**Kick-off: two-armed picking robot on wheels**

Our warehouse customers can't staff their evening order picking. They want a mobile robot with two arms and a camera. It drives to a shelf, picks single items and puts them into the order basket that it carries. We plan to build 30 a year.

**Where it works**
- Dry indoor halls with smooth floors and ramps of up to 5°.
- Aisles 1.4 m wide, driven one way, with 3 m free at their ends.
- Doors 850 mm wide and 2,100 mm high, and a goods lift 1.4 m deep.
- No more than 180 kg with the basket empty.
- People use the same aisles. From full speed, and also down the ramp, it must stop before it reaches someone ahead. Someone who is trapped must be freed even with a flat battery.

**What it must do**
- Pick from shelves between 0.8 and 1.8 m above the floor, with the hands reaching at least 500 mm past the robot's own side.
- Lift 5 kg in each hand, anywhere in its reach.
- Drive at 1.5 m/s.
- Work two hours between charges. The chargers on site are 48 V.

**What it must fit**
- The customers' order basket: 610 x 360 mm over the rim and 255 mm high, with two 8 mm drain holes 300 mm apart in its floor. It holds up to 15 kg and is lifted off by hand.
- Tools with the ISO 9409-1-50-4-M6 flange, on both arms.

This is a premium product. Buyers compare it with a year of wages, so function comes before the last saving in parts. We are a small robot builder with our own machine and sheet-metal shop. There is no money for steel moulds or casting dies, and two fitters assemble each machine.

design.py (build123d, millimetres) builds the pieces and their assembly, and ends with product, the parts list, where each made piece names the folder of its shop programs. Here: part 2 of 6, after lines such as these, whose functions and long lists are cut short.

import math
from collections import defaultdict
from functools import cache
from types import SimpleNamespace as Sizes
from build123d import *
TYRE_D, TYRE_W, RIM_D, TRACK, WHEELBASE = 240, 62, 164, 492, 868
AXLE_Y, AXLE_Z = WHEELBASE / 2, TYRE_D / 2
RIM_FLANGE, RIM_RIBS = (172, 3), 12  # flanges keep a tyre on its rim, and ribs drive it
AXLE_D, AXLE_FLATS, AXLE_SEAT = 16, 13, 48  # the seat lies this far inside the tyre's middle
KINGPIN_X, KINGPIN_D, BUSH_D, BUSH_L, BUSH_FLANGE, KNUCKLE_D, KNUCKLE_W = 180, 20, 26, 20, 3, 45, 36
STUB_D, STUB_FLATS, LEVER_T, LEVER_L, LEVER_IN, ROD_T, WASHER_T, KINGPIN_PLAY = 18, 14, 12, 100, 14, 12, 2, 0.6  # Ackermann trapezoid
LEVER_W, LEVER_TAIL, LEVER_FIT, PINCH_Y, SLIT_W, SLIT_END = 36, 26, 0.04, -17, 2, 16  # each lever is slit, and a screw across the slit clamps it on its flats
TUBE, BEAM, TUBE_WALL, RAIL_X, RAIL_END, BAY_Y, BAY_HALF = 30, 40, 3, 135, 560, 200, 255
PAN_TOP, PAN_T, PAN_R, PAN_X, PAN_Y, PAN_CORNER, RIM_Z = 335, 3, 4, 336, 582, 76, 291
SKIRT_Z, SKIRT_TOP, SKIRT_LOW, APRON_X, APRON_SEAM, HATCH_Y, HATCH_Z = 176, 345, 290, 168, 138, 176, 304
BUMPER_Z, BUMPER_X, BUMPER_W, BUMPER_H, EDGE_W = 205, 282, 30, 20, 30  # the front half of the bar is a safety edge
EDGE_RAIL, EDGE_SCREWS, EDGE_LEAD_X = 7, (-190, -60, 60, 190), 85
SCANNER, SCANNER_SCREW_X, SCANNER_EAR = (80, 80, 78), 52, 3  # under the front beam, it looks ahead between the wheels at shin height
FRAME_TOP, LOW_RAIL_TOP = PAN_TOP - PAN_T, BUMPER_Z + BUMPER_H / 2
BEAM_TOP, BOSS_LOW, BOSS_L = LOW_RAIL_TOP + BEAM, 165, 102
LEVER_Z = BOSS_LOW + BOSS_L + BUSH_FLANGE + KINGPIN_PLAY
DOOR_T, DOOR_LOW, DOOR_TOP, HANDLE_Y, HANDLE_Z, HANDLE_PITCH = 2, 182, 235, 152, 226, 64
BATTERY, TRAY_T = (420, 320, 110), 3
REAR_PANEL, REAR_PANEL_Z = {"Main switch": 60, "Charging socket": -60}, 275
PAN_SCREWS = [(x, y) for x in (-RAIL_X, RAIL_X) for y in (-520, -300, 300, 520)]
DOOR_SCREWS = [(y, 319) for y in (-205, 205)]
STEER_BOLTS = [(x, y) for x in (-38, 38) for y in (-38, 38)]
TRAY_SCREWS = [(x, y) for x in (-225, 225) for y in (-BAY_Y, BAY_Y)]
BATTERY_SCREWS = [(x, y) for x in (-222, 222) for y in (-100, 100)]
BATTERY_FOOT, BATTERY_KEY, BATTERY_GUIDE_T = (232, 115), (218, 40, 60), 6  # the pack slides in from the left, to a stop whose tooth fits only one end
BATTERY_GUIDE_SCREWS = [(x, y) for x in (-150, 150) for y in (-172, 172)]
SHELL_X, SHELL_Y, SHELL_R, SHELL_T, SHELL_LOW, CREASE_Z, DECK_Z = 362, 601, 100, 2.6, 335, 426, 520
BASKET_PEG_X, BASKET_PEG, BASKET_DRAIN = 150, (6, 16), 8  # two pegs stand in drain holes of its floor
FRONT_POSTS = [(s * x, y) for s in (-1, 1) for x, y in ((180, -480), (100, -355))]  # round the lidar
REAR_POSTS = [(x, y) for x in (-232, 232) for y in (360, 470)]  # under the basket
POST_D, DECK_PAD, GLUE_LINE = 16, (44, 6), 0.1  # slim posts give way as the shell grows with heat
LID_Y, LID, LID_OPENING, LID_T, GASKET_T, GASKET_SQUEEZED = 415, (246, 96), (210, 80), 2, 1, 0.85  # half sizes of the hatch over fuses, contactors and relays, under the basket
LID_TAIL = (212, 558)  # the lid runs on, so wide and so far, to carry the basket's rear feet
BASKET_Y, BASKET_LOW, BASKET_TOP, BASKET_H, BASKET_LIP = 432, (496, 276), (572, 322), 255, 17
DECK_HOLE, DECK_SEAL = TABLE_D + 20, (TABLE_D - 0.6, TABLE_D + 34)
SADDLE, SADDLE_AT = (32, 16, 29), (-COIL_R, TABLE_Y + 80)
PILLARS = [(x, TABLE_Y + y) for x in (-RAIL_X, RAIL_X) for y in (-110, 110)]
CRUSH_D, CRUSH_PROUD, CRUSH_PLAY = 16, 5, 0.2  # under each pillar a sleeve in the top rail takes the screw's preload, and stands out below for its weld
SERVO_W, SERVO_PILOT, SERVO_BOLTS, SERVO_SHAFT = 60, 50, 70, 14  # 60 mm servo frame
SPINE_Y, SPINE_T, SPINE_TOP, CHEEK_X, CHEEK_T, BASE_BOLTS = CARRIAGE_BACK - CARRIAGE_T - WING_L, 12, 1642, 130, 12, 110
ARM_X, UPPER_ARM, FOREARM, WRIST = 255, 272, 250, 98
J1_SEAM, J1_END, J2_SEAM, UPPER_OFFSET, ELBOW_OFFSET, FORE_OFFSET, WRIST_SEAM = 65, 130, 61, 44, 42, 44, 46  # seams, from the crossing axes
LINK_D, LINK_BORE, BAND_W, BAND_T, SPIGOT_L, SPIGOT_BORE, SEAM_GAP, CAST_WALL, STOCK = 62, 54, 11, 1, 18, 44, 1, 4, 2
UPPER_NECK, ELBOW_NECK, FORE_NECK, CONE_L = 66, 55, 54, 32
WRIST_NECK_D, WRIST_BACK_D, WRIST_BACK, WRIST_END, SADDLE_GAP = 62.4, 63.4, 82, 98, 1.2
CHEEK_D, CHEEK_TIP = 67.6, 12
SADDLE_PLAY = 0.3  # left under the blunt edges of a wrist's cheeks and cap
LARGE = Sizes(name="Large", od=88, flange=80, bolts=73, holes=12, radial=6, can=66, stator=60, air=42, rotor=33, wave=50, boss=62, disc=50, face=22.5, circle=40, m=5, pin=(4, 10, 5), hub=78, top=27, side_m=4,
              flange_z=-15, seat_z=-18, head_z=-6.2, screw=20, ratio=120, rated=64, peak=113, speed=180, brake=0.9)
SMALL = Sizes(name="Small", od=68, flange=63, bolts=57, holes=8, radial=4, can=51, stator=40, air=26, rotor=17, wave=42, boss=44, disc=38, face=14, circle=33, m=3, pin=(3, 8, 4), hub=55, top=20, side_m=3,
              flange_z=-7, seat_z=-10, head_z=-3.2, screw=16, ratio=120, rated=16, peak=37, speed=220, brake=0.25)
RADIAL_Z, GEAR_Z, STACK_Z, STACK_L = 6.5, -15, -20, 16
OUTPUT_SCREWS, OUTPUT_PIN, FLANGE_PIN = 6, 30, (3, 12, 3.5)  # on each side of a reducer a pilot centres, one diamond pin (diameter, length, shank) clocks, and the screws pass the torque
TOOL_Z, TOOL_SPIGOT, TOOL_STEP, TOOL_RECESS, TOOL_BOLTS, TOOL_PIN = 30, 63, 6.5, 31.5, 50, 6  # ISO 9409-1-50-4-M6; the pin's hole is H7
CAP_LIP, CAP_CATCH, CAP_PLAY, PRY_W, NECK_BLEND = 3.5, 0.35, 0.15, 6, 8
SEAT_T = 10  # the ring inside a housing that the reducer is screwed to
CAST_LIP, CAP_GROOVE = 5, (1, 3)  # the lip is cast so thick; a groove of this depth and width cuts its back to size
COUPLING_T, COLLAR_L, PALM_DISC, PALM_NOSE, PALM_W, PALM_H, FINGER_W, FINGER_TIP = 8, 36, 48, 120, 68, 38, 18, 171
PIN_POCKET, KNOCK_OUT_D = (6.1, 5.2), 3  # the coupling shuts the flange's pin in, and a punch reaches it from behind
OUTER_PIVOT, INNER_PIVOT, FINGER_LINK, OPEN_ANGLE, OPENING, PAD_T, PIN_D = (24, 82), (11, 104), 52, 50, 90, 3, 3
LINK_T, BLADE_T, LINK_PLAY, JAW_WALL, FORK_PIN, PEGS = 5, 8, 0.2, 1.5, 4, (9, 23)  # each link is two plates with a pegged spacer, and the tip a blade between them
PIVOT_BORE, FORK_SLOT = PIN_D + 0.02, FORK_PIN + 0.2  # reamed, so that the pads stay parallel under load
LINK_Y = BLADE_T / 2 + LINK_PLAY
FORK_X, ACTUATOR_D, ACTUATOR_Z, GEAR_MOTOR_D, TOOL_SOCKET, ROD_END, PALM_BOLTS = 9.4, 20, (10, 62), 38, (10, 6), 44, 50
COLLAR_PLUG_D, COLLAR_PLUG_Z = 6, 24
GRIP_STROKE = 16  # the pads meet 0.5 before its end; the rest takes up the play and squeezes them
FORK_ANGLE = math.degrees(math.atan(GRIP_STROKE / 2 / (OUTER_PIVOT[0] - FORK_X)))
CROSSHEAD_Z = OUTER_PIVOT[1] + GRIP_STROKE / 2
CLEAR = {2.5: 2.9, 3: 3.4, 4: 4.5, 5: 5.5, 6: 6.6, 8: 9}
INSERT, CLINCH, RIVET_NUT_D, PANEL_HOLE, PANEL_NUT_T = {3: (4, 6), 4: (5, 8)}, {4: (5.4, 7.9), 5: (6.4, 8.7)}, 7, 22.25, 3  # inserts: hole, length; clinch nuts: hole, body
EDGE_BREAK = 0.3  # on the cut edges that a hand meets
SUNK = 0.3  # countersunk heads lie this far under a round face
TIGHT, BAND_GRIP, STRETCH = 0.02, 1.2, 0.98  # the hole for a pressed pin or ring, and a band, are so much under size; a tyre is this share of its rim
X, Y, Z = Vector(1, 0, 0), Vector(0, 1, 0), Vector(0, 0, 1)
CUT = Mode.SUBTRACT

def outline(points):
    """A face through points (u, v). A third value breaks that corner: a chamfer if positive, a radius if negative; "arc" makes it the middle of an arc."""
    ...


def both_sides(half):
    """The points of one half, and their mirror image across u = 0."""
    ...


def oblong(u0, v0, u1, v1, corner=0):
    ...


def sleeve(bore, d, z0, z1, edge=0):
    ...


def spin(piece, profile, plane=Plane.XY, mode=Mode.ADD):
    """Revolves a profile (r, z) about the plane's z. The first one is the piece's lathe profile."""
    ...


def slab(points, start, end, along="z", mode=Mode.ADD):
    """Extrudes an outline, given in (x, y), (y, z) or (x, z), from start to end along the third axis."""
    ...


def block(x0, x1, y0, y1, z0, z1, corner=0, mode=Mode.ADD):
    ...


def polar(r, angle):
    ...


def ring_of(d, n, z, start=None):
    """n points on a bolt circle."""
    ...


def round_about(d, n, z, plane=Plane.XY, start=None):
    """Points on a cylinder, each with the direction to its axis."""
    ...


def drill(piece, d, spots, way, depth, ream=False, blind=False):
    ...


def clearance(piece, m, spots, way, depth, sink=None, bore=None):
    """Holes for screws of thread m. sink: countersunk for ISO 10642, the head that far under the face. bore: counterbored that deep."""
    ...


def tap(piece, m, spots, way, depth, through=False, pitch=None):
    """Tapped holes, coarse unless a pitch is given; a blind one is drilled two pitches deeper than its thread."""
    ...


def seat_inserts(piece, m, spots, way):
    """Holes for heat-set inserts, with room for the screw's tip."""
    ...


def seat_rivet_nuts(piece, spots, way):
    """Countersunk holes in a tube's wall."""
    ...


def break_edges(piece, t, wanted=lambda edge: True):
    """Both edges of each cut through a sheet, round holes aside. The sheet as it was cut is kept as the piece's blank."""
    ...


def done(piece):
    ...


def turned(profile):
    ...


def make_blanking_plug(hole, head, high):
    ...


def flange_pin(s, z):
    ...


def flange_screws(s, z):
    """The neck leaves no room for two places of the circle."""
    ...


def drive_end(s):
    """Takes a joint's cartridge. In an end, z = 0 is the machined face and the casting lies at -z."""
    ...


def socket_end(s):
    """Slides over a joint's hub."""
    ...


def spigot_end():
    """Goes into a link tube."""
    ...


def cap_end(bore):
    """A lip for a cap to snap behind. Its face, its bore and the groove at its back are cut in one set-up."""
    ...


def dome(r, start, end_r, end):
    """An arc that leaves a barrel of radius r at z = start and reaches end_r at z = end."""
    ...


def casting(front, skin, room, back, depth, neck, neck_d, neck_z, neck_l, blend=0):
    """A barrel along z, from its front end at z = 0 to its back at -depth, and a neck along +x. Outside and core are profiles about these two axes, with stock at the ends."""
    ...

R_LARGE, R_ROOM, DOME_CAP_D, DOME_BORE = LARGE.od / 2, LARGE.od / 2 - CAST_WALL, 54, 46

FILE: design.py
CASTINGS = {
    "shoulder": casting(drive_end(LARGE), [(R_LARGE, -J1_END)], [(R_ROOM, LARGE.seat_z - 16, -5), (R_ROOM, CAST_LIP - J1_END, -2.5)], cap_end(76), J1_END, socket_end(LARGE), LARGE.od - 0.6, J1_SEAM, J2_SEAM - SEAM_GAP),
    "upper": casting(drive_end(LARGE), dome(R_LARGE, -44, DOME_CAP_D / 2, -78), [(R_ROOM, LARGE.seat_z - 16, -5), *dome(R_ROOM, -44, 27, CAST_LIP - 78)], cap_end(DOME_BORE), 78, spigot_end(), LINK_D, UPPER_OFFSET, UPPER_NECK + SPIGOT_L, NECK_BLEND),
    "elbow": casting(drive_end(LARGE), dome(R_LARGE, -48, DOME_CAP_D / 2, -76), [(R_ROOM, LARGE.seat_z - 16, -5), *dome(R_ROOM, -48, 28, CAST_LIP - 76)], cap_end(DOME_BORE), 76, spigot_end(), LINK_D, ELBOW_OFFSET, ELBOW_NECK + SPIGOT_L, NECK_BLEND),
    "root": casting(socket_end(LARGE), [(R_LARGE - 0.3, -50), (R_LARGE - 1, -75, -20), (0, -77)], [(LARGE.hub / 2 - 2.5, -28), (R_ROOM - 0.3, -34), (R_ROOM - 0.3, -50), (R_ROOM - 1, -71, -16), (0, -73)], None, 77,
                    spigot_end(), LINK_D, FORE_OFFSET - SEAM_GAP, FORE_NECK + SPIGOT_L),
    "wrist": casting(drive_end(SMALL), [(SMALL.od / 2, 1 - WRIST_SEAM), (WRIST_BACK_D / 2, 0.4 - WRIST_SEAM), (WRIST_BACK_D / 2, -WRIST_BACK)], [(28, SMALL.seat_z - 16, -5), (28, CAST_LIP - WRIST_BACK, -2.5)], cap_end(53), WRIST_BACK,
                     socket_end(SMALL), WRIST_NECK_D, WRIST_SEAM, WRIST - WRIST_SEAM - SEAM_GAP)}


def casting_outside(c):
    """Barrel and neck, with the blend between them."""
    with BuildPart() as body:
        for profile, plane in c.outside:
            spin(body, profile, plane)
        if c.blend:
            fillet([edge for edge in body.edges() if edge.geom_type not in (GeomType.LINE, GeomType.CIRCLE)], c.blend)
    return body.part


def casting_core(c):
    """Where a link tube's neck joins, its core ducks under the reducer's seat, which so runs all round."""
    (barrel, neck), ((front, _), (side, _), *_) = c.core, c.ends
    with BuildPart() as core:
        spin(core, *neck)
        if (front.kind, side.kind) == ("drive", "spigot"):
            r, seat = front.s.od / 2, front.s.seat_z
            slab([(-1, seat + 4), (r + 5, seat + 4), (r - 3, seat - SEAT_T, -3), (-1, seat - SEAT_T)], -r, r, "y", CUT)
        spin(core, *barrel)
    return core.part


def link_casting(name):
    c = CASTINGS[name]
    with BuildPart() as link:
        add(casting_outside(c))
        add(casting_core(c), mode=CUT)
        for end, plane in c.ends:
            spin(link, sleeve(0, 92 if end.kind != "spigot" else 66, 0, STOCK + 1), plane, CUT)
            for k, (d, depth) in enumerate(end.bores):
                top = -end.bores[k - 1][1] if k else 0
                spin(link, [(0, top), (d / 2 + 0.5, top), (d / 2, top - 0.5), (d / 2, -depth), (0, -depth)], plane, CUT)
            for d, depth in end.steps:
                spin(link, [(d / 2 - 0.5, 0), (d / 2 + 6, 0), (d / 2 + 6, -depth), (d / 2, -depth), (d / 2, -0.5)], plane, CUT)
            if end.kind == "drive":
                tap(link, 3, flange_screws(end.s, end.s.seat_z), -Z, end.s.screw + end.s.seat_z - end.s.head_z + 0.8)
                drill(link, FLANGE_PIN[0] - TIGHT, [flange_pin(end.s, end.s.seat_z)], -Z, FLANGE_PIN[2] + 0.7, ream=True, blind=True)
            if end.kind == "cap":
                spin(link, sleeve(0, end.groove, -CAP_LIP - CAP_GROOVE[1], -CAP_LIP), plane, CUT)
            if end.kind == "socket":
                d = end.steps[0][0] if end.steps else WRIST_NECK_D
                clearance(link, end.s.side_m, round_about(d, end.s.radial, SEAM_GAP - RADIAL_Z, plane), None, (d - end.s.hub) / 2 + 0.4, sink=SUNK)
            if end.kind == "spigot":
                tap(link, 3, round_about(LINK_BORE, 6, BAND_W / 2 - SPIGOT_L, plane), None, (LINK_BORE - SPIGOT_BORE) / 2 + 0.3, through=True)
    return done(link)


def make_shoulder_housing():
    return link_casting("shoulder")


def make_upper_arm_housing():
    return link_casting("upper")


def make_elbow_housing():
    return link_casting("elbow")


def make_forearm_root():
    return link_casting("root")


def make_wrist_housing():
    return link_casting("wrist")


def link_tube(length):
    r, seat = LINK_D / 2, LINK_D / 2 - BAND_T
    end = [(LINK_BORE / 2 - 0.5, SPIGOT_L + 1.5), (LINK_BORE / 2, SPIGOT_L + 1), (LINK_BORE / 2, 0, 0.5), (seat, 0), (seat, BAND_W), (r, BAND_W)]
    with BuildPart() as tube:
        spin(tube, [*end, *[(u, length - v, *how) for u, v, *how in end[::-1]]])
        for z in (BAND_W / 2, length - BAND_W / 2):
            clearance(tube, 3, round_about(2 * seat, 6, z), None, seat - LINK_BORE / 2 + 0.3, sink=SUNK)
    return done(tube)


UPPER_TUBE, FORE_TUBE = UPPER_ARM - UPPER_NECK - ELBOW_NECK, FOREARM - FORE_NECK - CONE_L - (WRIST - WRIST_SEAM - SEAM_GAP)


def make_upper_arm_tube():
    return link_tube(UPPER_TUBE)


def make_forearm_tube():
    return link_tube(FORE_TUBE)


def make_forearm_cone():
    """Flares from the tube to the wrist; its lower spigot is shaped like a small hub."""
    top, low, plug = LINK_BORE / 2 - 0.02, -CONE_L - SMALL.top + SEAM_GAP + 0.3, SMALL.hub / 2 - 0.02
    with BuildPart() as cone:
        spin(cone, [(SPIGOT_BORE / 2, SPIGOT_L), (top, SPIGOT_L, 0.5), (top, 0), (LINK_D / 2, 0), (LINK_D / 2 + 0.6, -8), (SMALL.od / 2 - 0.2, 6 - CONE_L), (SMALL.od / 2 - 0.2, -CONE_L),
                    (plug, -CONE_L), (plug, low, 0.8), (SPIGOT_BORE / 2, low)])
        tap(cone, 3, round_about(LINK_BORE, 6, BAND_W / 2), None, (LINK_BORE - SPIGOT_BORE) / 2 + 0.3, through=True)
        tap(cone, 3, round_about(SMALL.hub, 4, SEAM_GAP - RADIAL_Z - CONE_L), None, (SMALL.hub - SPIGOT_BORE) / 2 + 0.3, through=True)
    return done(cone)


BASE_L, BASE_FLATS = ARM_X - J1_SEAM - CHEEK_X, 92


def make_arm_base():
    """In the frame of J1: the socket looks down, the flange lies on the torso's cheek."""
    s = LARGE
    with BuildPart() as base:
        spin(base, [(s.hub / 2, SEAM_GAP, 0.5), (s.od / 2, SEAM_GAP, 0.3), (s.od / 2, BASE_L - 12), (62, BASE_L - 12, 0.5), (62, BASE_L, 0.5), (36, BASE_L, 0.5), (36, s.top), (s.hub / 2, s.top)])
        slab([oblong(side * BASE_FLATS / 2, -70, side * 70, 70) for side in (-1, 1)], 0, BASE_L, mode=CUT)
        tap(base, 6, ring_of(BASE_BOLTS, 4, BASE_L), -Z, 12, through=True)
        clearance(base, s.side_m, round_about(s.od, s.radial, RADIAL_Z), None, (s.od - s.hub) / 2 + 0.4, sink=SUNK)
    return done(base)


def snap_fingers(piece, bore, root, t, span):
    """Three fingers from z = root, t thick and span degrees wide. Their barbs bear on the lip's edge at 45 degrees, so that a cap comes off with 40 to 80 N."""
    r, tip = bore / 2 - CAP_PLAY, bore / 2 + CAP_CATCH
    heel, crest = CAP_PLAY - CAP_LIP, -CAP_CATCH - CAP_LIP
    finger = Plane.XZ * outline([(r - t, root), (r, root), (r, heel), (tip, crest), (tip, crest - 0.25), (r - 0.3, crest - 2), (r - t, crest - 2)])
    for angle in range(40, 360, 120):
        revolve(finger.rotate(Axis.Z, angle - span / 2), Axis.Z, span)


def dome_cap(d, rim, crown, bore, fingers, notch):
    """A cap on an end's face: rim high at its edge, crown high in the middle. The notch for a screwdriver is on this side of x"""
    r, inner = d / 2, bore / 2 + 0.8
    rise = lambda at: rim + (crown - rim) * (1 - (at / r) ** 2)
    edge = [(r, 0), (r, rim)] if rim < 3 else [(r - 0.8, 0), (r - 0.8, 1), (r, 1), (r, rim - 3), (r - 0.9, rim - 0.9, "arc"), (r - 3, rise(r - 3))]
    ceiling, root, seat = max(rise(inner) - 1.6, 0.2), rise(bore / 2) - 0.8, bore / 2 - CAP_PLAY
    with BuildPart() as cap:
        spin(cap, [*edge, (r / 2, rise(r / 2), "arc"), (0, crown), (0, crown - 1.8), (r / 2, rise(r / 2) - 1.8, "arc"), (inner, ceiling), (inner, 0)])
        block(notch * seat, notch * (r + 1), -PRY_W / 2, PRY_W / 2, 0, 0.7 if rim < 3 else 2, mode=CUT)
        if rim < 3:
            block(notch * (r - 1.6), notch * (r + 1), -PRY_W / 2, PRY_W / 2, 0, crown, mode=CUT)
        else:  # the dimple in the middle
            spin(cap, [(0, crown - 0.7), (2, crown - 0.7), (3, crown + 0.1), (0, crown + 0.1)], mode=CUT)
        snap_fingers(cap, bore, root, *fingers)
        lip = Plane.XZ * outline([(seat - 1.8, root), (seat, root), (seat, 1 - CAP_LIP), (seat - 0.5, 0.5 - CAP_LIP), (seat - 1.8, 0.5 - CAP_LIP)])
        for angle in range(40, 360, 120):  # between the fingers a stiff lip centres it and takes knocks
            revolve(lip.rotate(Axis.Z, angle + fingers[1] / 2 + 4), Axis.Z, 112 - fingers[1])
    return done(cap)


def make_shoulder_cap():
    return dome_cap(LARGE.od, 7, 11, 76, (1.4, 36), -1)


def make_upper_arm_cap():
    return dome_cap(DOME_CAP_D, 0.9, 9, DOME_BORE, (1, 20), 1)


def make_elbow_cap():
    return dome_cap(DOME_CAP_D, 0.9, 5, DOME_BORE, (1, 20), -1)


def saddle_seam(z):
    """The neck's side of the seam between a wrist's barrel and its neck, as (x, z). Cap and cheeks are mitred along it, so that their edges keep a land of 1 mm."""
    nose = math.sqrt((SMALL.od / 2 + SADDLE_GAP) ** 2 - (CHEEK_D / 2) ** 2)
    at = lambda v, *how: (math.hypot(nose, v), z + v, *how)
    return [(WRIST, z - 36), at(-36), at(-20, "arc"), at(-8), at(0, "arc"), at(8), at(20, "arc"), at(36), (WRIST, z + 36)]


def make_wrist_cap():
    """In the frame of the housing's back end: a long sleeve, notched round the neck."""
    r, inner, low, top = SMALL.od / 2, WRIST_BACK_D / 2 + 0.6, WRIST_SEAM - WRIST_BACK + 0.2, WRIST_END - WRIST_BACK
    with BuildPart() as cap:
        spin(cap, [(inner, low), (r, low), (r, 0), (r - 1, top, -3), (0, top), (0, top - 2), (30, top - 2), (30, 0), (inner, 0)])
        spin(cap, sleeve(0, WRIST_NECK_D + 2 * SADDLE_PLAY, 0, 40), Plane((0, 0, WRIST_SEAM - WRIST_BACK), x_dir=Z, z_dir=X), CUT)
        slab(saddle_seam(WRIST_SEAM - WRIST_BACK), -r, r, "y", CUT)
        snap_fingers(cap, 53, top - 1, 2.3, 45)
    return done(cap)


def make_wrist_cheek():
    """Half of the saddle that covers the neck's screws, in the wrist housing's frame."""
    neck = Plane((0, 0, -WRIST_SEAM), x_dir=Z, z_dir=X)
    with BuildPart() as cheek:
        spin(cheek, sleeve(WRIST_NECK_D + 0.1, CHEEK_D, CHEEK_TIP, WRIST - WRIST_SEAM - SEAM_GAP - 0.1), neck)
        spin(cheek, sleeve(0, SMALL.od + 2 * SADDLE_PLAY, -100, 0), mode=CUT)
        slab(saddle_seam(-WRIST_SEAM), 0.1, 40, "y", Mode.INTERSECT)
    return done(cheek)


def make_joint_band():
    return turned(sleeve(LARGE.od - 2 * BAND_T - BAND_GRIP, LARGE.od, 0, BAND_W))


def make_tube_band():
    return turned(sleeve(LINK_D - 2 * BAND_T - BAND_GRIP, LINK_D, 0, BAND_W))


# ================================================================ gripper
def make_gripper_coupling():
    with BuildPart() as plate:
        spin(plate, [(10, -3), (TOOL_RECESS / 2 - 0.02, -3, 0.5), (TOOL_RECESS / 2 - 0.02, 0), (TOOL_SPIGOT / 2 - 0.02, 0, 0.3), (TOOL_SPIGOT / 2 - 0.02, COUPLING_T, 0.5), (10, COUPLING_T)])
        clearance(plate, 6, ring_of(TOOL_BOLTS, 4, COUPLING_T), -Z, COUPLING_T)
        drill(plate, PIN_POCKET[0], [(0, TOOL_BOLTS / 2, 0)], Z, PIN_POCKET[1], blind=True)
        drill(plate, KNOCK_OUT_D, [(0, TOOL_BOLTS / 2, 0)], Z, COUPLING_T)
        tap(plate, 3, round_about(TOOL_SPIGOT, 4, COUPLING_T / 2, start=20), None, 7)
    return done(plate)


def make_gripper_collar():
    with BuildPart() as collar:
        spin(collar, [(TOOL_SPIGOT / 2, 0.2 - TOOL_STEP, 0.4), (SMALL.od / 2, 0.2 - TOOL_STEP, 0.3), (SMALL.od / 2, COLLAR_L, 1), (20, COLLAR_L), (20, COLLAR_L - 4), (30.5, COLLAR_L - 4),
                      (30.5, COUPLING_T), (TOOL_SPIGOT / 2, COUPLING_T)])
        clearance(collar, 3, ring_of(PALM_BOLTS, 4, COLLAR_L), -Z, 4)
        clearance(collar, 3, round_about(SMALL.od, 4, COUPLING_T / 2, start=20), None, 2.8, sink=0.2)
        drill(collar, COLLAR_PLUG_D, [(SMALL.od / 2, 0, COLLAR_PLUG_Z)], -X, 4)
    return done(collar)


def make_collar_plug():
    """Under it, a hex key winds the fingers open by hand."""
    return make_blanking_plug(COLLAR_PLUG_D, 8, 2.5)


def actuator_ears(z):
    return [(0, y, z) for y in (-15, 15)]


def make_gripper_palm():
    w, h, gap = PALM_W / 2, PALM_H / 2, LINK_Y + LINK_T + 0.3
    with BuildPart() as palm:
        slab(both_sides([(27, PALM_DISC - 2), (w, PALM_DISC + 22, -30), (w, 98, -22), (13, PALM_NOSE, -14)]), -h, h, "y")
        slab(both_sides([(h, PALM_DISC - 2), (h, 84, -120), (h - 4, PALM_NOSE, -3)]), -w, w, "x", Mode.INTERSECT)
        slab(oblong(-w - 0.1, -h - 0.1, w + 0.1, h + 0.1, -8), 0, PALM_NOSE, mode=Mode.INTERSECT)
        spin(palm, [(0, COLLAR_L), (31, COLLAR_L), (31, PALM_DISC, -4), (0, PALM_DISC)])
        slab(both_sides([(40, 66), (40, 130), (4, 130), (4, 108)]), -gap, gap, "y", CUT)  # the links swing in here; a web is left at the nose
        block(-13.5, 13.5, -gap, gap, COLLAR_L, 66, mode=CUT)
        spin(palm, sleeve(0, ACTUATOR_D + 0.4, COLLAR_L, ACTUATOR_Z[1] + 1), mode=CUT)
        seat_inserts(palm, 3, ring_of(PALM_BOLTS, 4, COLLAR_L) + actuator_ears(COLLAR_L), Z)
        drill(palm, PIN_D - 0.08, [(side * x, -h, z) for side in (-1, 1) for x, z in (OUTER_PIVOT, INNER_PIVOT)], Y, 2 * h)
    return done(palm)


def capsule(a, b, r):
    along = (Vector(*b) - Vector(*a)).normalized() * r
    side = Vector(-along.Y, along.X)
    at = lambda p, v, *how: (p[0] + v.X, p[1] + v.Y, *how)
    return [at(a, side), at(a, -along, "arc"), at(a, -side), at(b, -side), at(b, along, "arc"), at(b, side)]


def swung(pivot, length=FINGER_LINK):
    out, on = polar(length, 90 - OPEN_ANGLE)
    return pivot[0] + out, pivot[1] + on


def finger_link(pivot, r):
    """One plate of a link, drawn in place on the open +x finger."""
    end = swung(pivot)
    with BuildPart() as link:
        slab(capsule(pivot, end, r), 0, LINK_T, "y")
        if pivot == OUTER_PIVOT:  # the fork that the crosshead works
            along = lambda d: tuple(Vector(*pivot) + Vector(*polar(d, 180 - FORK_ANGLE)))[:2]
            slab(capsule(along(0), along(16), 5.4), 0, LINK_T, "y")
            slab(capsule(along(13.5), along(24), FORK_SLOT / 2), 0, LINK_T, "y", CUT)
        drill(link, PIVOT_BORE, [(pivot[0], 0, pivot[1])], Y, LINK_T, ream=True)
        drill(link, PIN_D, [(x, 0, z) for x, z in (swung(pivot, along) for along in PEGS)], Y, LINK_T)
        drill(link, PIN_D - TIGHT, [(end[0], 0, end[1])], Y, LINK_T, ream=True)
    return done(link)


def make_outer_finger_link():
    return finger_link(OUTER_PIVOT, 4.6)


def make_inner_finger_link():
    return finger_link(INNER_PIVOT, 4)


def make_link_spacer():
    """From the link's pivot; bonded between its two plates, which its pegs line up."""
    with BuildPart() as spacer:
        slab(capsule(swung((0, 0), 6), swung((0, 0), 26), 4), 0.05 - LINK_Y, LINK_Y - 0.05, "y")
        for x, z in (swung((0, 0), along) for along in PEGS):
            spin(spacer, sleeve(0, PIN_D - 0.1, -LINK_Y - LINK_T, LINK_Y + LINK_T, 0.3), Plane((x, 0, z), z_dir=Y))
    return done(spacer)


PAD_Z, JAW_X = (FINGER_TIP - 25, FINGER_TIP - 1), OPENING / 2 + PAD_T


def make_finger_tip():
    outer, inner, face, end = swung(OUTER_PIVOT), swung(INNER_PIVOT), JAW_X + JAW_WALL + 0.05, FINGER_TIP - JAW_WALL - 0.05
    with BuildPart() as tip:
        slab(capsule(outer, inner, 4), -BLADE_T / 2, BLADE_T / 2, "y")
        slab([(face, inner[1]), (inner[0] + 3.5, inner[1] - 2), (JAW_X + 8.8, PAD_Z[0]), (JAW_X + 7, end, -1), (face, end)], -BLADE_T / 2, BLADE_T / 2, "y")
        drill(tip, PIVOT_BORE, [(x, -BLADE_T / 2, z) for x, z in (outer, inner)], Y, BLADE_T, ream=True)
    return done(tip)


def make_finger_jaw():
    """Bonded over the tip's blade; it carries the pad."""
    with BuildPart() as jaw:
        slab([(JAW_X, PAD_Z[0] - 1.5), (JAW_X + 9, PAD_Z[0] - 1.5), (JAW_X + 7, FINGER_TIP, -2), (JAW_X, FINGER_TIP)], -FINGER_W / 2, FINGER_W / 2, "y")
        block(JAW_X + JAW_WALL, JAW_X + 10, -BLADE_T / 2 - 0.15, BLADE_T / 2 + 0.15, PAD_Z[0] - 2, FINGER_TIP - JAW_WALL, mode=CUT)
    return done(jaw)


def make_finger_pad():
    with BuildPart() as pad:
        block(0, PAD_Z[1] - PAD_Z[0], 1 - FINGER_W / 2, FINGER_W / 2 - 1, 0, PAD_T, -2)
    return done(pad)


def make_crosshead():
    with BuildPart() as head:
        block(-13, 13, -4, 4, -BLADE_T / 2, BLADE_T / 2, -2)
        drill(head, FORK_PIN - TIGHT, [(x, 0, BLADE_T / 2) for x in (-FORK_X, FORK_X)], -Z, BLADE_T, ream=True)
        clearance(head, 3, [(0, 4, 0)], -Y, 8)
    return done(head)


def make_actuator_case():
    """A flat gear motor in the collar, the screw's tube in the palm, and a keyed socket at the back."""
    (back, front), (socket_d, socket_l) = ACTUATOR_Z, TOOL_SOCKET
    with BuildPart() as case:
        spin(case, [(0, back - socket_l), (socket_d / 2, back - socket_l, 0.5), (socket_d / 2, back), (GEAR_MOTOR_D / 2, back, 0.5), (GEAR_MOTOR_D / 2, COLLAR_L), (ACTUATOR_D / 2, COLLAR_L),
                    (ACTUATOR_D / 2, front, 0.5), (3.05, front), (3.05, ROD_END - GRIP_STROKE), (0, ROD_END - GRIP_STROKE)])
        clearance(case, 3, actuator_ears(back), Z, COLLAR_L - back, bore=3)
        drill(case, 3, [(GEAR_MOTOR_D / 2, 0, COLLAR_PLUG_Z)], -X, 3)
        spin(case, sleeve(4.1, 6.2, ROD_END + 3, ROD_END + 5))
    return case.part


def make_actuator_rod():
    top = CROSSHEAD_Z - 4
    return turned([(0, ROD_END), (3, ROD_END), (3, ROD_END + 3), (2, ROD_END + 3), (2, ROD_END + 5.2 + GRIP_STROKE), (3, ROD_END + 5.2 + GRIP_STROKE), (3, top), (1.5, top), (1.5, top - 7), (0, top - 7)])


def square_tube(piece, w, length, h=None, wall=TUBE_WALL, r=4):
    """Along z from 0."""
    h = h or w
    slab(oblong(-w / 2, -h / 2, w / 2, h / 2, -r), 0, length)
    slab(oblong(wall - w / 2, wall - h / 2, w / 2 - wall, h / 2 - wall, wall - r), 0, length, mode=CUT)
    piece.profile = Sizes(w=w, h=h, wall=wall, r=r, length=length)


def plain_tube(length, *section):
    with BuildPart() as tube:
        square_tube(tube, section[0] if section else TUBE, length, *section[1:])
    return done(tube)


def make_top_rail():
    """z runs from the rear to the front, +y is up."""
    with BuildPart() as rail:
        square_tube(rail, TUBE, 2 * RAIL_END)
        seat_rivet_nuts(rail, [(0, TUBE / 2, RAIL_END - y) for x, y in PAN_SCREWS if x > 0], -Y)
        clearance(rail, 8, [(0, TUBE / 2, RAIL_END - y) for x, y in PILLARS if x > 0], -Y, TUBE_WALL)
        drill(rail, CRUSH_D, [(0, -TUBE / 2, RAIL_END - y) for x, y in PILLARS if x > 0], Y, TUBE_WALL)
    return done(rail)


def make_crush_sleeve():
    """Goes into the top rail from below, up to its upper wall."""
    bore, r, top = CLEAR[8] / 2, (CRUSH_D - CRUSH_PLAY) / 2, TUBE - TUBE_WALL
    with BuildPart() as bush:
        spin(bush, [(bore, -CRUSH_PROUD), (r, -CRUSH_PROUD, EDGE_BREAK), (r, top, EDGE_BREAK), (bore, top)])
    return done(bush)


def make_low_rail():
    return plain_tube(RAIL_END - BAY_Y - TUBE / 2)


def make_end_post():
    return plain_tube(FRAME_TOP - TUBE - LOW_RAIL_TOP)


def make_bay_post():
    return plain_tube(FRAME_TOP - TUBE - SKIRT_Z)


def make_bay_beam():
    with BuildPart() as beam:
        square_tube(beam, TUBE, 2 * BAY_HALF)
        chamfer(beam.faces().filter_by(Axis.Z).edges(), EDGE_BREAK)
        seat_rivet_nuts(beam, [(0, -TUBE / 2, BAY_HALF + x) for x, y in TRAY_SCREWS if y > 0], Y)
    return done(beam)


def make_front_beam():
    with BuildPart() as beam:
        square_tube(beam, BEAM, 2 * KINGPIN_X - BEAM)
        drill(beam, 24, [(0, BEAM / 2, KINGPIN_X - BEAM / 2)], -Y, BEAM)  # passes the pitman's washer and screw
        seat_rivet_nuts(beam, [(0, -BEAM / 2, KINGPIN_X - BEAM / 2 + side * SCANNER_SCREW_X) for side in (-1, 1)], Y)
    return done(beam)


AXLE_PLATE_T, AXLE_PLATE_X = 12, TRACK / 2 - AXLE_SEAT


def make_rear_beam():
    return plain_tube(2 * (AXLE_PLATE_X - AXLE_PLATE_T), BEAM)


def make_bumper():
    half = BUMPER_X - 4
    with BuildPart() as tube:
        square_tube(tube, BUMPER_W, 2 * half, BUMPER_H, 2)
        clearance(tube, 5, [(BUMPER_W / 2, 0, half + x) for x in (*EDGE_SCREWS, EDGE_LEAD_X)], -X, BUMPER_W)
    return done(tube)


def make_bumper_plug():
    with BuildPart() as plug:
        block(-BUMPER_W / 2, BUMPER_W / 2, -BUMPER_H / 2, BUMPER_H / 2, 0, 4, -4)
        chamfer(plug.faces().sort_by(Axis.Z)[-1].edges(), 2)
        block(2 - BUMPER_W / 2, BUMPER_W / 2 - 2, 2 - BUMPER_H / 2, BUMPER_H / 2 - 2, -12, 0, -2)
    return plug.part


def edge_screws(y):
    return [(x, y, 0) for x in EDGE_SCREWS]


def make_cable_bush():
    """Takes the safety edge's lead through both walls of the bumper"""
    return turned([(2.1, -BUMPER_W), (2.85, -BUMPER_W, 0.3), (2.85, 0), (4.5, 0), (4.5, 1.5, 0.5), (2.1, 1.5)])


def make_safety_edge_rail():
    """The bumper's front is y = 0."""
    with BuildPart() as rail:
        block(2 - BUMPER_X, BUMPER_X - 2, -EDGE_RAIL, 0, -BUMPER_H / 2, BUMPER_H / 2)
        drill(rail, 5, edge_screws(0), -Y, EDGE_RAIL - 1)
    return rail.part


def make_safety_edge():
    h = BUMPER_H / 2
    with BuildPart() as edge:
        slab([(-EDGE_RAIL, -h), (-EDGE_RAIL, h), (-EDGE_W, h, -6), (-EDGE_W, -h, -6)], 2 - BUMPER_X, BUMPER_X - 2, "x")
        slab(oblong(2 - EDGE_W, 2 - h, -EDGE_RAIL - 2, h - 2, -4), 4 - BUMPER_X, BUMPER_X - 4, "x", CUT)
    return edge.part


def scanner_screws(z):
    return [(side * SCANNER_SCREW_X, 0, z) for side in (-1, 1)]

def make_safety_scanner():
    """Hangs from its bracket at z = 0, the window lowest."""
    w, d, h = SCANNER
    with BuildPart() as scanner:
        block(-w / 2, w / 2, -d / 2, d / 2, -0.6 * h, 0, -12)
        block(-SCANNER_SCREW_X - 9, SCANNER_SCREW_X + 9, -15, 15, -SCANNER_EAR, 0, -4)
        spin(scanner, [(0, -0.6 * h), (w / 2 - 4, -0.6 * h), (w / 2 - 12, -h, -2), (0, -h)])
        clearance(scanner, 5, scanner_screws(0), -Z, SCANNER_EAR)
    return scanner.part


def make_kingpin_boss():
    with BuildPart() as boss:
        block(-BEAM / 2, BEAM / 2, -BEAM / 2, BEAM / 2, 0, BOSS_L)
        drill(boss, BUSH_D, [(0, 0, BOSS_L)], -Z, BOSS_L, ream=True)
    return done(boss)


def flatted(d, flats):
    """A round with two flats, which look along u."""
    v = math.sqrt(d * d - flats * flats) / 2
    return [(flats / 2, -v), (flats / 2, v), (0, d / 2, "arc"), (-flats / 2, v), (-flats / 2, -v), (0, -d / 2, "arc")]


def make_axle_plate():
    """The flats of the hub motor's axle take its torque."""
    with BuildPart() as plate:
        slab(both_sides([(25, -25, -20), (30, BEAM_TOP - AXLE_Z + 8, -4)]), 0, AXLE_PLATE_T)
        slab(flatted(AXLE_D + 0.3, AXLE_FLATS + 0.3), 0, AXLE_PLATE_T, mode=CUT)
    return done(plate)


def make_steering_plate():
    with BuildPart() as plate:
        block(TUBE / 2 - RAIL_X, RAIL_X - TUBE / 2, -55, 55, 0, 6)
        spin(plate, sleeve(0, SERVO_PILOT + 0.5, 0, 6), mode=CUT)
        tap(plate, 6, [(x, y, 6) for x, y in STEER_BOLTS], -Z, 6, through=True)
    return done(plate)


# ================================================================ steering and wheels
def make_kingpin_bush():
    return turned([(KINGPIN_D / 2 + 0.02, BUSH_FLANGE), (16, BUSH_FLANGE), (16, 0), (BUSH_D / 2 + 0.02, 0), (BUSH_D / 2 + 0.02, BUSH_FLANGE - BUSH_L, 0.5), (KINGPIN_D / 2 + 0.02, BUSH_FLANGE - BUSH_L)])


KNUCKLE_TOP, KINGPIN_TOP, STUB_L = BOSS_LOW - BUSH_FLANGE - AXLE_Z, LEVER_Z - AXLE_Z, LEVER_T - 0.5


def make_knuckle():
    """Origin on the wheel's axle."""
    with BuildPart() as knuckle:
        spin(knuckle, [(0, -20), (KNUCKLE_D / 2, -20, 1), (KNUCKLE_D / 2, KNUCKLE_TOP, 1), (KINGPIN_D / 2 - 0.015, KNUCKLE_TOP), (KINGPIN_D / 2 - 0.015, KINGPIN_TOP, 0.5),
                       (STUB_D / 2, KINGPIN_TOP), (STUB_D / 2, KINGPIN_TOP + STUB_L, 0.5), (0, KINGPIN_TOP + STUB_L)])
        for side in (-1, 1):
            block(side * KNUCKLE_W / 2, side * 30, -30, 30, -20, KNUCKLE_TOP, mode=CUT)
            block(side * STUB_FLATS / 2, side * 30, -30, 30, KINGPIN_TOP, KINGPIN_TOP + STUB_L, mode=CUT)
        drill(knuckle, AXLE_D + 0.25, [(KNUCKLE_W / 2, 0, 0)], -X, KNUCKLE_W)
        tap(knuckle, 6, [(0, 0, KINGPIN_TOP + STUB_L)], -Z, 12)
    return done(knuckle)


def lever_blank(pins):
    """From the clamp's square tail to the eye for the rods' pins."""
    w = LEVER_W / 2
    with BuildPart() as blank:
        slab([(-w, -LEVER_TAIL, -3), (w, -LEVER_TAIL, -3), (w, SLIT_END, -20), (max(pins) + 16, LEVER_L + 12, -11), (min(pins) - 16, LEVER_L + 12, -11), (-w, SLIT_END, -20)], 0, LEVER_T)
        spin(blank, sleeve(0, STUB_FLATS - 0.5, 0, LEVER_T), mode=CUT)
    return blank.part


def lever_eye():
    return flatted(STUB_D + LEVER_FIT, STUB_FLATS + LEVER_FIT)


def lever(pins):
    """The pinch screw presses the broached flats on with about 20 kN; they stay shut to 75 N m, against the servo's 45."""
    ear = (LEVER_W - SLIT_W) / 2
    with BuildPart() as arm:
        add(lever_blank(pins))
        slab(lever_eye(), 0, LEVER_T, mode=CUT)
        block(-SLIT_W / 2, SLIT_W / 2, -LEVER_TAIL, SLIT_END, 0, LEVER_T, mode=CUT)
        clearance(arm, 6, [(LEVER_W / 2, PINCH_Y, LEVER_T / 2)], -X, ear + SLIT_W / 2)
        tap(arm, 6, [(-LEVER_W / 2, PINCH_Y, LEVER_T / 2)], X, ear + SLIT_W, through=True)
        tap(arm, 6, [(x, LEVER_L, LEVER_T) for x in pins], -Z, LEVER_T, through=True)
    return done(arm)


ARM_PINS, PITMAN_PINS = [-LEVER_IN], [-LEVER_IN, LEVER_IN]


def make_steering_arm():
    """Turned over for the other side."""
    return lever(ARM_PINS)


def make_pitman_arm():
    return lever(PITMAN_PINS)


TIE_ROD = KINGPIN_X - 2 * LEVER_IN


def make_tie_rod():
    with BuildPart() as rod:
        for x, way in ((0, X), (TIE_ROD, -X)):
            spin(rod, [(0, 0.2), (7, 0.2), (7, 1.5), (12, 1.5, 1), (12, ROD_T - 1.5, 1), (7, ROD_T - 1.5), (7, ROD_T - 0.2), (0, ROD_T - 0.2)], Plane((x, 0, 0)))
            spin(rod, [(0, 9), (4.4, 9), (4.4, 16), (5.5, 18), (5.5, 40), (4, 40), (4, TIE_ROD / 2), (0, TIE_ROD / 2)], Plane((x, 0, ROD_T / 2), z_dir=way))
        drill(rod, 8.05, [(x, 0, ROD_T) for x in (0, TIE_ROD)], -Z, ROD_T)
    return rod.part


def make_shoulder_screw():
    with BuildPart() as screw:
        spin(screw, [(0, ROD_T + 5.5), (6.5, ROD_T + 5.5, 0.5), (6.5, ROD_T), (4, ROD_T), (4, 0), (3, 0), (3, -9, 0.5), (0, -9)])
        slab([polar(2.3, 60 * k) for k in range(6)], ROD_T + 2.5, ROD_T + 5.5, mode=CUT)
    return screw.part


def make_large_washer():
    return turned(sleeve(6.6, 22, 0, WASHER_T))


def make_washer():
    return turned(sleeve(5.3, 10, 0, 1))


def make_axle_nut():
    with BuildPart() as nut:
        slab([polar(24 / math.sqrt(3), 60 * k) for k in range(6)], 0, 14.8)
        spin(nut, [(AXLE_D / 2, 0), (14, 0, 2), (14, 14.8, 2), (AXLE_D / 2, 14.8)], mode=Mode.INTERSECT)
        spin(nut, sleeve(AXLE_D, 22, 14.8, 19.6, 1))
    return nut.part


def rim_ribs(play=0):
    rib = oblong(RIM_D / 2 - 4, -2 - play, RIM_D / 2 + 2.5 + play, 2 + play)
    return [[tuple(Vector(u, v).rotate(Axis.Z, k * 360 / RIM_RIBS))[:2] for u, v, _ in rib] for k in range(RIM_RIBS)]


def make_tyre():
    """Solid rubber, sprung by two rows of holes. z is the axle, outward."""
    r, w, rim = TYRE_D / 2, TYRE_W / 2, STRETCH * RIM_D / 2 - 0.2
    groove = lambda z, at: [(at + 0.1 * z / 10, z - 1), (at - 2, z - 1), (at - 2, z + 1), (at - 0.1 * z / 10, z + 1)]
    flange, seat = RIM_FLANGE[0] / 2 + 0.1, w - 5.1 - RIM_FLANGE[1]
    with BuildPart() as tyre:
        spin(tyre, [(rim, -seat), (flange, -seat), (flange, 2.5 - w), (rim + 12, -w), (r - 18, 1 - w), (r - 9, 7 - w, "arc"), (r - 3.5, -16), *groove(-13, r - 2.2), *groove(-4.5, r - 0.2), (r, 0), *groove(4.5, r - 0.2), *groove(13, r - 2.2),
                    (r - 3.5, 16), (r - 9, w - 7, "arc"), (r - 18, w - 1), (rim + 12, w), (flange, w - 2.5), (flange, seat), (rim, seat)])
        slab(rim_ribs(0.1), -w, w, mode=CUT)
        drill(tyre, 9, ring_of(2 * (r - 17), 40, w), -Z, TYRE_W)
        drill(tyre, 7, ring_of(2 * (r - 29), 40, w, 0), -Z, TYRE_W)
    return tyre.part


def make_wheel_hub():
    rim, flange, seat = RIM_D / 2, RIM_FLANGE[0] / 2, 26 - RIM_FLANGE[1]
    with BuildPart() as hub:
        spin(hub, [(13.1, -30), (50, -30, 2), (50, -26), (flange, -26, 1), (flange, -seat), (rim, -seat), (rim, seat), (flange, seat), (flange, 26, 1), (rim - 6, 26), (rim - 9, 21), (60, 21), (56, 32, -4), (31, 33), (28, 39, -3), (14, 40), (14, 39), (0, 39),
                   (0, 24.1), (13.1, 24.1), (13.1, 12.1), (68.1, 12.1), (68.1, -14.1), (13.1, -14.1)])
        slab(rim_ribs(), -seat, seat)
        drill(hub, 7, ring_of(88, 6, 33), -Z, 3)
    return hub.part


def wheel_axle(grip):
    """With the stator or the bearing carrier inside the hub."""
    end = -AXLE_SEAT - grip - 23
    with BuildPart() as axle:
        spin(axle, [(0, 24), (13, 24), (13, 12), (68, 12), (68, -14), (13, -14), (13, -AXLE_SEAT), (AXLE_D / 2, -AXLE_SEAT), (AXLE_D / 2, end, 1), (0, end)])
        if grip == AXLE_PLATE_T:
            for side in (-1, 1):
                block(side * AXLE_FLATS / 2, side * 10, -10, 10, end, -AXLE_SEAT, mode=CUT)
    return axle.part


def gear_servo(length, flange, shaft, gearbox=True):
    """A servo of the 60 mm frame; its face is z = 0, its body lies at -z."""
    h = SERVO_W / 2
    with BuildPart() as case:
        block(-h, h, -h, h, -length, 0, 7)
        block(-flange / 2, flange / 2, -flange / 2, flange / 2, -8, 0, -4)
        spin(case, sleeve(0, SERVO_PILOT - 0.04, 0, 3, 0.3))
        for z in (-length + 22, -length + 55, *((-55,) if gearbox else ())):  # joints of encoder cover, brake and gearbox
            slab([oblong(-h - 1, -h - 1, h + 1, 0.8 - h), oblong(-h - 1, h - 0.8, h + 1, h + 1)], z, z + 1.5, mode=CUT)
        block(-11, 11, h, h + 12, 4 - length, 34 - length, -3)
        spin(case, [(0, 3), (shaft / 2 + 0.05, 3), (shaft / 2 + 0.05, -10), (16.05, -10), (16.05, -40), (0, -40)], mode=CUT)
    return case.part


def servo_shaft(d, length):
    return [(0, -39.95), (16, -39.95), (16, -10.05), (d / 2, -10.05), (d / 2, length, 0.5), (0, length)]


STEER_REACH = PAN_TOP - LEVER_Z - LEVER_T


def make_steering_servo():
    with BuildPart() as case:
        add(gear_servo(150, 92, 20))
        clearance(case, 6, [(x, y, 0) for x, y in STEER_BOLTS], -Z, 8)
    return case.part


def make_steering_servo_shaft():
    with BuildPart() as shaft:
        spin(shaft, servo_shaft(20, STEER_REACH))
        slab(flatted(STUB_D, STUB_FLATS), STEER_REACH, STEER_REACH + STUB_L)
        drill(shaft, 6, [(0, 0, STEER_REACH + STUB_L)], -Z, 13)
    return shaft.part


# ================================================================ chassis pan, battery bay
def bend_section(r, t, angle=90):
    """A bend that leaves a flat at u = 0, whose outer face is v = 0, and turns down."""
    at = lambda radius, a, *how: (polar(radius, 90 - a)[0], polar(radius, 90 - a)[1] - r - t, *how)
    return [at(r + t, 0), at(r + t, angle / 2, "arc"), at(r + t, angle), at(r, angle), at(r, angle / 2, "arc"), at(r, 0)]


PAN_GAP = 1.5  # at each end of a flange


def pan_flanges():
    """Each flange: the middle of its outer face, the way that it looks, and half its outline as (along, z)."""
    top, side, end, slant = PAN_TOP - PAN_R - PAN_T, PAN_Y - PAN_CORNER - 3 - PAN_GAP, PAN_X - PAN_CORNER - 3 - PAN_GAP, PAN_CORNER / math.sqrt(2) - 3 - PAN_GAP
    skirt = [(side, top), (side, RIM_Z, -3), (SKIRT_TOP, RIM_Z, -10), (SKIRT_LOW, SKIRT_Z, -3), (HATCH_Y, SKIRT_Z, -2), (HATCH_Y, HATCH_Z, -5)]
    apron = [(end, top), (end, RIM_Z, -3), (APRON_X, RIM_Z, -5), (APRON_X, LOW_RAIL_TOP + 1, -3),
             (APRON_SEAM + PAN_GAP, LOW_RAIL_TOP + 1), (APRON_SEAM + PAN_GAP, RIM_Z), (APRON_SEAM, RIM_Z), (APRON_SEAM, LOW_RAIL_TOP + 1)]
    return [*[(X * (s * PAN_X), X * s, skirt) for s in (-1, 1)], *[(Y * (s * PAN_Y), Y * s, apron) for s in (-1, 1)],
            *[(Vector(sx * (PAN_X - PAN_CORNER / 2), sy * (PAN_Y - PAN_CORNER / 2)), Vector(sx, sy).normalized(), [(slant, top), (slant, RIM_Z, -3)]) for sx in (-1, 1) for sy in (-1, 1)]]


# The electrics under the shell, each with its size, its number of sockets and its places; fuses, contactors and relays stand under the hatch
BASE_UNITS = {"Wheel drive": ((170, 110, 40, 7), (0, 170)), "Steering drive": ((110, 76, 34, 3), (225, -400)), "Turntable drive": ((110, 76, 34, 5), (230, 170)),
              "Converter": ((130, 80, 40, 2), (-235, 190)), "Brake chopper": ((130, 80, 50, 1), (-235, 40)), "Contactor": ((64, 56, 70, 4), (-152, LID_Y), (152, LID_Y)),
              "Precharge module": ((60, 40, 30, 3), (150, 360)), "Radio stop receiver": ((60, 40, 30, 2), (-150, 360)), "Rail fuse block": ((190, 45, 36, 10), (0, 362)),
              "Fuse block": ((80, 50, 36, 6), (-53, LID_Y)), "Control fuse block": ((80, 50, 36, 8), (53, LID_Y)), "Safety relay": ((120, 45, 100, 11), (-90, 470)), "Release relay": ((120, 45, 60, 5), (90, 470))}
PAN_WINDOWS = [(0, 270, 150, 70), (0, -231, 110, 182)]  # the turntable's servo drops into the front one, and comes out forward


def unit_screws(at, size):
    return [(at[0] + side * (size[0] / 2 + 6), at[1]) for side in (-1, 1)]


UNIT_SCREWS = [spot for size, *places in (*BASE_UNITS.values(), (SADDLE, SADDLE_AT)) for at in places for spot in unit_screws(at, size)]


def make_harness_saddle():
    """Clamps the fixed end of the turntable's coil of cables to the pan."""
    w, d, h = SADDLE
    with BuildPart() as saddle:
        slab(both_sides([(w / 2 + 12, 0), (w / 2 + 12, 2), (w / 2, 2), (w / 2, h, -5)]), -d / 2, d / 2, "y")
        slab(both_sides([(w / 2 - 3, 0), (w / 2 - 3, h - 3, -2)]), -d / 2, d / 2, "y", CUT)
        clearance(saddle, 4, level(unit_screws((0, 0), SADDLE), 2), -Z, 2)
    return saddle.part


def make_chassis_pan():
    inset = PAN_R + PAN_T
    with BuildPart() as pan:
        slab(oblong(inset - PAN_X, inset - PAN_Y, PAN_X - inset, PAN_Y - inset, PAN_CORNER - inset * (2 - math.sqrt(2))), FRAME_TOP, PAN_TOP)
        for middle, out, half in pan_flanges():
            along = Z.cross(out)
            extrude(Plane(middle - out * inset + Z * PAN_TOP - along * half[0][0], x_dir=out, z_dir=-along) * outline(bend_section(PAN_R, PAN_T)), amount=2 * half[0][0], dir=along)
            extrude(Plane(middle, x_dir=along, z_dir=out) * outline(both_sides(half)), amount=PAN_T, dir=-out)
        slab([oblong(x - w / 2, y - d / 2, x + w / 2, y + d / 2, -20) for x, y, w, d in PAN_WINDOWS], FRAME_TOP, PAN_TOP, mode=CUT)
        spin(pan, sleeve(0, SERVO_PILOT + 0.5, FRAME_TOP, PAN_TOP), Plane((0, -AXLE_Y, 0)), CUT)
        on_top = lambda spots: [(x, y, PAN_TOP) for x, y in spots]
        clearance(pan, 5, on_top(PAN_SCREWS + FRONT_POSTS + REAR_POSTS), -Z, PAN_T)
        clearance(pan, 8, on_top(PILLARS), -Z, PAN_T)
        clearance(pan, 6, on_top((x, y - AXLE_Y) for x, y in STEER_BOLTS), -Z, PAN_T)
        drill(pan, CLINCH[4][0], on_top(UNIT_SCREWS), -Z, PAN_T)
        drill(pan, PANEL_HOLE, [(x, PAN_Y, REAR_PANEL_Z) for x in REAR_PANEL.values()], -Y, PAN_T)
        for side in (-1, 1):
            drill(pan, CLINCH[4][0], [(side * PAN_X, y, z) for y, z in DOOR_SCREWS], X * -side, PAN_T)
        break_edges(pan, PAN_T, lambda edge: edge.center().Z < FRAME_TOP - PAN_R)
    return done(pan)


def make_battery_tray():
    with BuildPart() as tray:
        block(-BAY_HALF, BAY_HALF, -BAY_Y - TUBE / 2, BAY_Y + TUBE / 2, 0, TRAY_T, -5)
        slab([oblong(x - 70, -110, x + 70, 110, -20) for x in (-100, 100)], 0, TRAY_T, mode=CUT)
        clearance(tray, 5, [(x, y, TRAY_T) for x, y in TRAY_SCREWS], -Z, TRAY_T)
        drill(tray, CLINCH[5][0], [(x, y, TRAY_T) for x, y in BATTERY_SCREWS + BATTERY_GUIDE_SCREWS], -Z, TRAY_T)
    return done(tray)


def make_battery_guide():
    """Two rails with a flared mouth, and the end stop at which the pack's holes meet the tray's."""
    end, side, rail, stop, (tooth, near, far) = BAY_HALF - 2, BAY_Y - TUBE / 2 - 2, BATTERY[1] / 2 + 0.4, -BATTERY_FOOT[0] - 0.2, BATTERY_KEY
    with BuildPart() as guide:
        block(-end, end, -side, side, 0, BATTERY_GUIDE_T, -4)
        slab([(end, -rail - 14), (end, rail + 14), (end - 45, rail), (stop, rail, -4), (stop, far), (-tooth, far, -3), (-tooth, near, -3), (stop, near), (stop, -rail, -4), (end - 45, -rail)], 0, BATTERY_GUIDE_T, mode=CUT)
        clearance(guide, 5, [(x, y, BATTERY_GUIDE_T) for x, y in BATTERY_GUIDE_SCREWS], -Z, BATTERY_GUIDE_T)
    return done(guide)


def make_battery():
    (w, d, h), (foot, wide), (tooth, near, far) = BATTERY, BATTERY_FOOT, BATTERY_KEY
    with BuildPart() as pack:
        block(-w / 2, w / 2, -d / 2, d / 2, 0, h, -8)
        block(-foot, foot, -wide, wide, 0, 3, -4)
        block(-foot, 1 - tooth, near - 1, far + 1, 0, 3, mode=CUT)
        slab([(w / 2, -62), (w / 2 + 42, -62, -14), (w / 2 + 42, 62, -14), (w / 2, 62), (w / 2, 52), (w / 2 + 32, 52, -4), (w / 2 + 32, -52, -4), (w / 2, -52)], 62, 76)  # its handle
        block(-w / 2 - 14, -w / 2, -20, 20, 60, 84, -3)  # its socket
        clearance(pack, 5, [(x, y, 3) for x, y in BATTERY_SCREWS], -Z, 3)
    return pack.part


def handle_screws():
    return [(u, HANDLE_Z + v) for u in (-HANDLE_Y, HANDLE_Y) for v in (-HANDLE_PITCH / 2, HANDLE_PITCH / 2)]


def make_battery_door():
    """x runs along the robot, y is the height."""
    with BuildPart() as door:
        slab(both_sides([(DOOR_LOW, SKIRT_Z, -2), (DOOR_TOP, PAN_TOP - 6, -2)]), 0, DOOR_T)
        clearance(door, 4, [(u, v, DOOR_T) for u, v in DOOR_SCREWS + handle_screws()], -Z, DOOR_T)
    return done(door)


def make_door_handle():
    h = HANDLE_PITCH / 2
    with BuildPart() as handle:
        slab([(-h - 9, 0), (5 - h, 0), (5 - h, 11, -4), (h - 5, 11, -4), (h - 5, 0), (h + 9, 0), (h + 5, 18, -9), (-h - 5, 18, -9)], -7, 7, "x")
        drill(handle, 4, [(0, y, 0) for y in (-h, h)], Z, 9)
    return handle.part


POST_TOP = DECK_Z - SHELL_T - GLUE_LINE - DECK_PAD[1]


def make_shell_post():
    with BuildPart() as rod:
        spin(rod, sleeve(0, POST_D, 0, POST_TOP - PAN_TOP, 0.5))
        tap(rod, 5, [(0, 0, 0)], Z, 11)
        tap(rod, 5, [(0, 0, POST_TOP - PAN_TOP)], -Z, 11)
    return done(rod)


def make_deck_pad():
    """Of the shell's own plastic, and cemented under the deck. The rear ones go by the lid's screw holes; the front ones are on their posts when the shell is set down on them."""
    d, t = DECK_PAD
    with BuildPart() as pad:
        spin(pad, sleeve(0, d, 0, t))
        clearance(pad, 5, [(0, 0, t)], -Z, t, sink=0)
    return done(pad)


def round_lid(half, corner):
    return oblong(-half[0], LID_Y - half[1], half[0], LID_Y + half[1], -corner)


def basket_pegs(z, y=BASKET_Y):
    return [(side * BASKET_PEG_X, y, z) for side in (-1, 1)]


def make_hatch_lid():
    w, d = LID
    with BuildPart() as lid:
        slab(both_sides([(w, LID_Y - d, -12), (w, LID_Y + d, -12), (*LID_TAIL, -12)]), 0, LID_T)
        clearance(lid, 5, [(x, y, LID_T) for x, y in REAR_POSTS], -Z, LID_T)
        drill(lid, BASKET_PEG[0] - TIGHT, basket_pegs(LID_T), -Z, LID_T, ream=True)
    return done(lid)


def make_basket_peg():
    """The lid's underside is z = 0."""
    r, length = BASKET_PEG[0] / 2, BASKET_PEG[1]
    return turned([(0, -0.6), (r + 1.1, -0.6), (r + 1.1, 0), (r + 0.03, 0), (r + 0.03, LID_T), (r, LID_T + 0.5), (r, length - 4), (r - 1.2, length), (0, length)])


def make_hatch_gasket():
    with BuildPart() as gasket:
        slab(round_lid(LID, 12), 0, GASKET_T)
        slab(round_lid(LID_OPENING, 15), 0, GASKET_T, mode=CUT)
        clearance(gasket, 5, [(x, y, GASKET_T) for x, y in REAR_POSTS], -Z, GASKET_T)
    return done(gasket)


def make_deck_seal():
    return turned(sleeve(*DECK_SEAL, 0, GASKET_T))


def make_pillar():
    with BuildPart() as rod:
        spin(rod, sleeve(0, 30, 0, DECK_Z - PAN_TOP, 0.5))
        tap(rod, 8, [(0, 0, 0)], Z, 20)
        tap(rod, 8, [(0, 0, DECK_Z - PAN_TOP)], -Z, 20)
    return done(rod)


def socket_at(size, k):
    """The mouth of one of a unit's sockets."""
    w, _, h, n = size
    return (k - (n - 1) / 2) * w / (n + 0.5), 0, h + 6


def electric_unit(size):
    """A finned case on two ears, with a row of keyed sockets on top."""
    w, d, h, n = size
    with BuildPart() as case:
        block(-w / 2, w / 2, -d / 2, d / 2, 0, h, -3)
        block(-w / 2 - 12, w / 2 + 12, -12, 12, 0, 2, -3)
        slab([oblong(x - 2, s * 12, x + 2, s * d / 2) for x in range(12 - w // 2, w // 2 - 10, 12) for s in (-1, 1)], h - 4, h, mode=CUT)
        slab([oblong(x - 4.5, -7, x + 4.5, 7, 1) for x, _, _ in (socket_at(size, k) for k in range(n))], h, h + 6)
        clearance(case, 4, [(x, y, 2) for x, y in unit_screws((0, 0), size)], -Z, 2)
    return case.part
